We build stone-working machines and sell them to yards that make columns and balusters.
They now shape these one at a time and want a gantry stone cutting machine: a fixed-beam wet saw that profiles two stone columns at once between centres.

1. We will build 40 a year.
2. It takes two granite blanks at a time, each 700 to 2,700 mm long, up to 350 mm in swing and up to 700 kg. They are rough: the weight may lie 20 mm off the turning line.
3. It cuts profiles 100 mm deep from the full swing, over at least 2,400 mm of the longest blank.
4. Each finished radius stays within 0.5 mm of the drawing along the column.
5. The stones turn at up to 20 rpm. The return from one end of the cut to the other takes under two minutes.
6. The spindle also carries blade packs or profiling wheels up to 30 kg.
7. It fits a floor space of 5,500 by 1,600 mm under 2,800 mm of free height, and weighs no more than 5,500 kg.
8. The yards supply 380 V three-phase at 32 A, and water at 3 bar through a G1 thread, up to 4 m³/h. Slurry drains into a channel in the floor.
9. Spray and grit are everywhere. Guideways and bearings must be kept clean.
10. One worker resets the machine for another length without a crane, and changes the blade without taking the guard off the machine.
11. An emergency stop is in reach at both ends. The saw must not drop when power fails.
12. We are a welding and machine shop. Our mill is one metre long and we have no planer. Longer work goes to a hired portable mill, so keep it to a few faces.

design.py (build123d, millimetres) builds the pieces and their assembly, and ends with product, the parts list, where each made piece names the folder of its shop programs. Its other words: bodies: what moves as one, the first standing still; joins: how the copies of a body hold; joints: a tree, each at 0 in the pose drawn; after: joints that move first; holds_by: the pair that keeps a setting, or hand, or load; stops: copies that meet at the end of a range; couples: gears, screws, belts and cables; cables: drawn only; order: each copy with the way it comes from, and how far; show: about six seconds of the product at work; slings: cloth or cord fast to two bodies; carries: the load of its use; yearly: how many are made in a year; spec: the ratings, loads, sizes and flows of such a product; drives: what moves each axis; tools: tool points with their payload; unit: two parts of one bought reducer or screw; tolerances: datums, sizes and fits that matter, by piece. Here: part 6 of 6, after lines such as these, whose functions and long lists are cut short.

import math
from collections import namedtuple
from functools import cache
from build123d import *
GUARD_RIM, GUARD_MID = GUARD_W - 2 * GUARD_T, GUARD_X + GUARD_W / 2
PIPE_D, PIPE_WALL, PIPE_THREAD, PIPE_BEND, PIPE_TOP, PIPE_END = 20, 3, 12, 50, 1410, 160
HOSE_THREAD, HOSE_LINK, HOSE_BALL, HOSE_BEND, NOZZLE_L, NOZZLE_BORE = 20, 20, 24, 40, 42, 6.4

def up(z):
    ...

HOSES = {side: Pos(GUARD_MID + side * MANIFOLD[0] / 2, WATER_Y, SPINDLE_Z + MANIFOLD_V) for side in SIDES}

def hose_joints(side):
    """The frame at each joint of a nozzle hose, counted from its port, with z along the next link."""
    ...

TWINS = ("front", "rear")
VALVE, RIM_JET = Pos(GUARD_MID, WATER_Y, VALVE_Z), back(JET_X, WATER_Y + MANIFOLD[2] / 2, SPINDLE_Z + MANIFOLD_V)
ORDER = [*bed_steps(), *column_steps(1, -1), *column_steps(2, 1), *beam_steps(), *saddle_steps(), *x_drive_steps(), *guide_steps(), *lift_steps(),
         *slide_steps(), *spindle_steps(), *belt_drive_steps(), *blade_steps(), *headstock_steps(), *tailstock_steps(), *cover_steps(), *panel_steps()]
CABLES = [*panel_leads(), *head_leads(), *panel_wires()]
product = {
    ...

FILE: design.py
    # Each centre bears half of a 700 kg blank.
    "carries": [{"on": [f"Live centre-{k}", f"Driver plate-{k}"], "newtons": 6900} for k in (1, 2)],
    # Mains rail: 380 V, three phases and earth, 32 A, from the inlet through the isolator and its 30 mA residual-current breaker,
    #   the D32 breaker and the main contactor ("supply", 5 x 6 mm2).
    #   Saw motor 15.4 A: soft starter 17 A, "blade" 4 x 4 mm2, through the junction box.
    #   Oil pump 0.3 A: pump starter, "pump" 4 x 0.75 mm2, through the junction box; the PLC runs it 5 s in each 15 minutes of feed.
    #   The three inverters (12 A in all) and the pump starter lie behind the C16 inverter breaker.
    #   X motor 2 A (peak 3 A): feed inverter 1, "x motor". Z motor 2 A and its brake: feed inverter 2 and its brake relay, "lift" 7 x 1.5 mm2.
    #   Work motor 3.7 A (peak 5.6 A): work inverter, "work motor". Each motor's fan is on its own shaft.
    # Earth: from the terminal strip to studs on the panel's case and door, by "earth" to the frame, by its cable's core to each motor,
    #   and from the junction box to the lift plate, so that no earth path crosses a slideway.
    # Control rail: 24 V 5 A from the power supply, behind the control fuse and ahead of the contactor; it feeds the PLC, safety relay, display,
    #   readouts, sensors and the filter fan (2.3 A in all), which holds the panel's 190 W to 15 K over the room.
    #   PLC counters: "x encoder", and the Z encoder through "signal". PLC inputs: "left limit", "right limit", buttons, speed knobs, and through
    #   "signal" both lift limits and the trip switch. PLC outputs: both starters and "water valve", whose flow switch frees the blade.
    #   The PLC sets each inverter's speed over RS-485, and steers Z against X by their encoders; the knobs are overrides.
    #   Each limit switch also goes straight to its feed inverter's limit input, and stops that direction without the PLC.
    # Stop circuit: the panel's stop button and both stop boxes ("stop", and a like lead from the column's box on to the post's) lie in series
    #   on both channels of the safety relay. At once it takes
    #   the inverters' torque off, which closes the Z brake, and has the starter brake the blade; 8 s later it drops the main contactor.
    "cables": CABLES,
    "order": ORDER,
    # The blade's underside runs toward the flap, which tightens its nut. The blanks' tops run to the rear, so that the flap trails on the rear one.
    "show": [
        {"move": {"valve": 90, "x": -600, "z": 60, **{f"{twin} {part}": 1440 for twin in TWINS for part in ("lock", "handwheel")}}, "seconds": 1.5},
        {"move": {"z": -120, "blade": 1440, "front spindle": -180}, "seconds": 1, "steady": True},
        {"move": {"x": 0, "z": -20, "blade": 3600, "front spindle": -450}, "seconds": 1.5, "steady": True},
        {"move": {"x": 750, "z": -120, "blade": 5760, "front spindle": -720}, "seconds": 1.5, "steady": True},
        {"move": {"x": 0, "z": 0, "valve": 0, "blade": 7200, "front spindle": -900}, "seconds": 1.5},
    ],
    "spec": {"grams": 4_700_000, "volts": 380, "watts": 10800,
             "mates": [["Water inlet-1", "G1"]],
             "flows": [{"of": "water", "bar": 3, "in": [GUARD_MID, PIPE_END - 5, PIPE_TOP], "out": list(mouth.position), "open": {"valve": 90}, "shut": {"valve": 0}, "bore": 6}
                       for mouth in (RIM_JET, *[hose * hose_joints(side)[-1] * up(NOZZLE_L - 7) for side, hose in HOSES.items()])]},
}
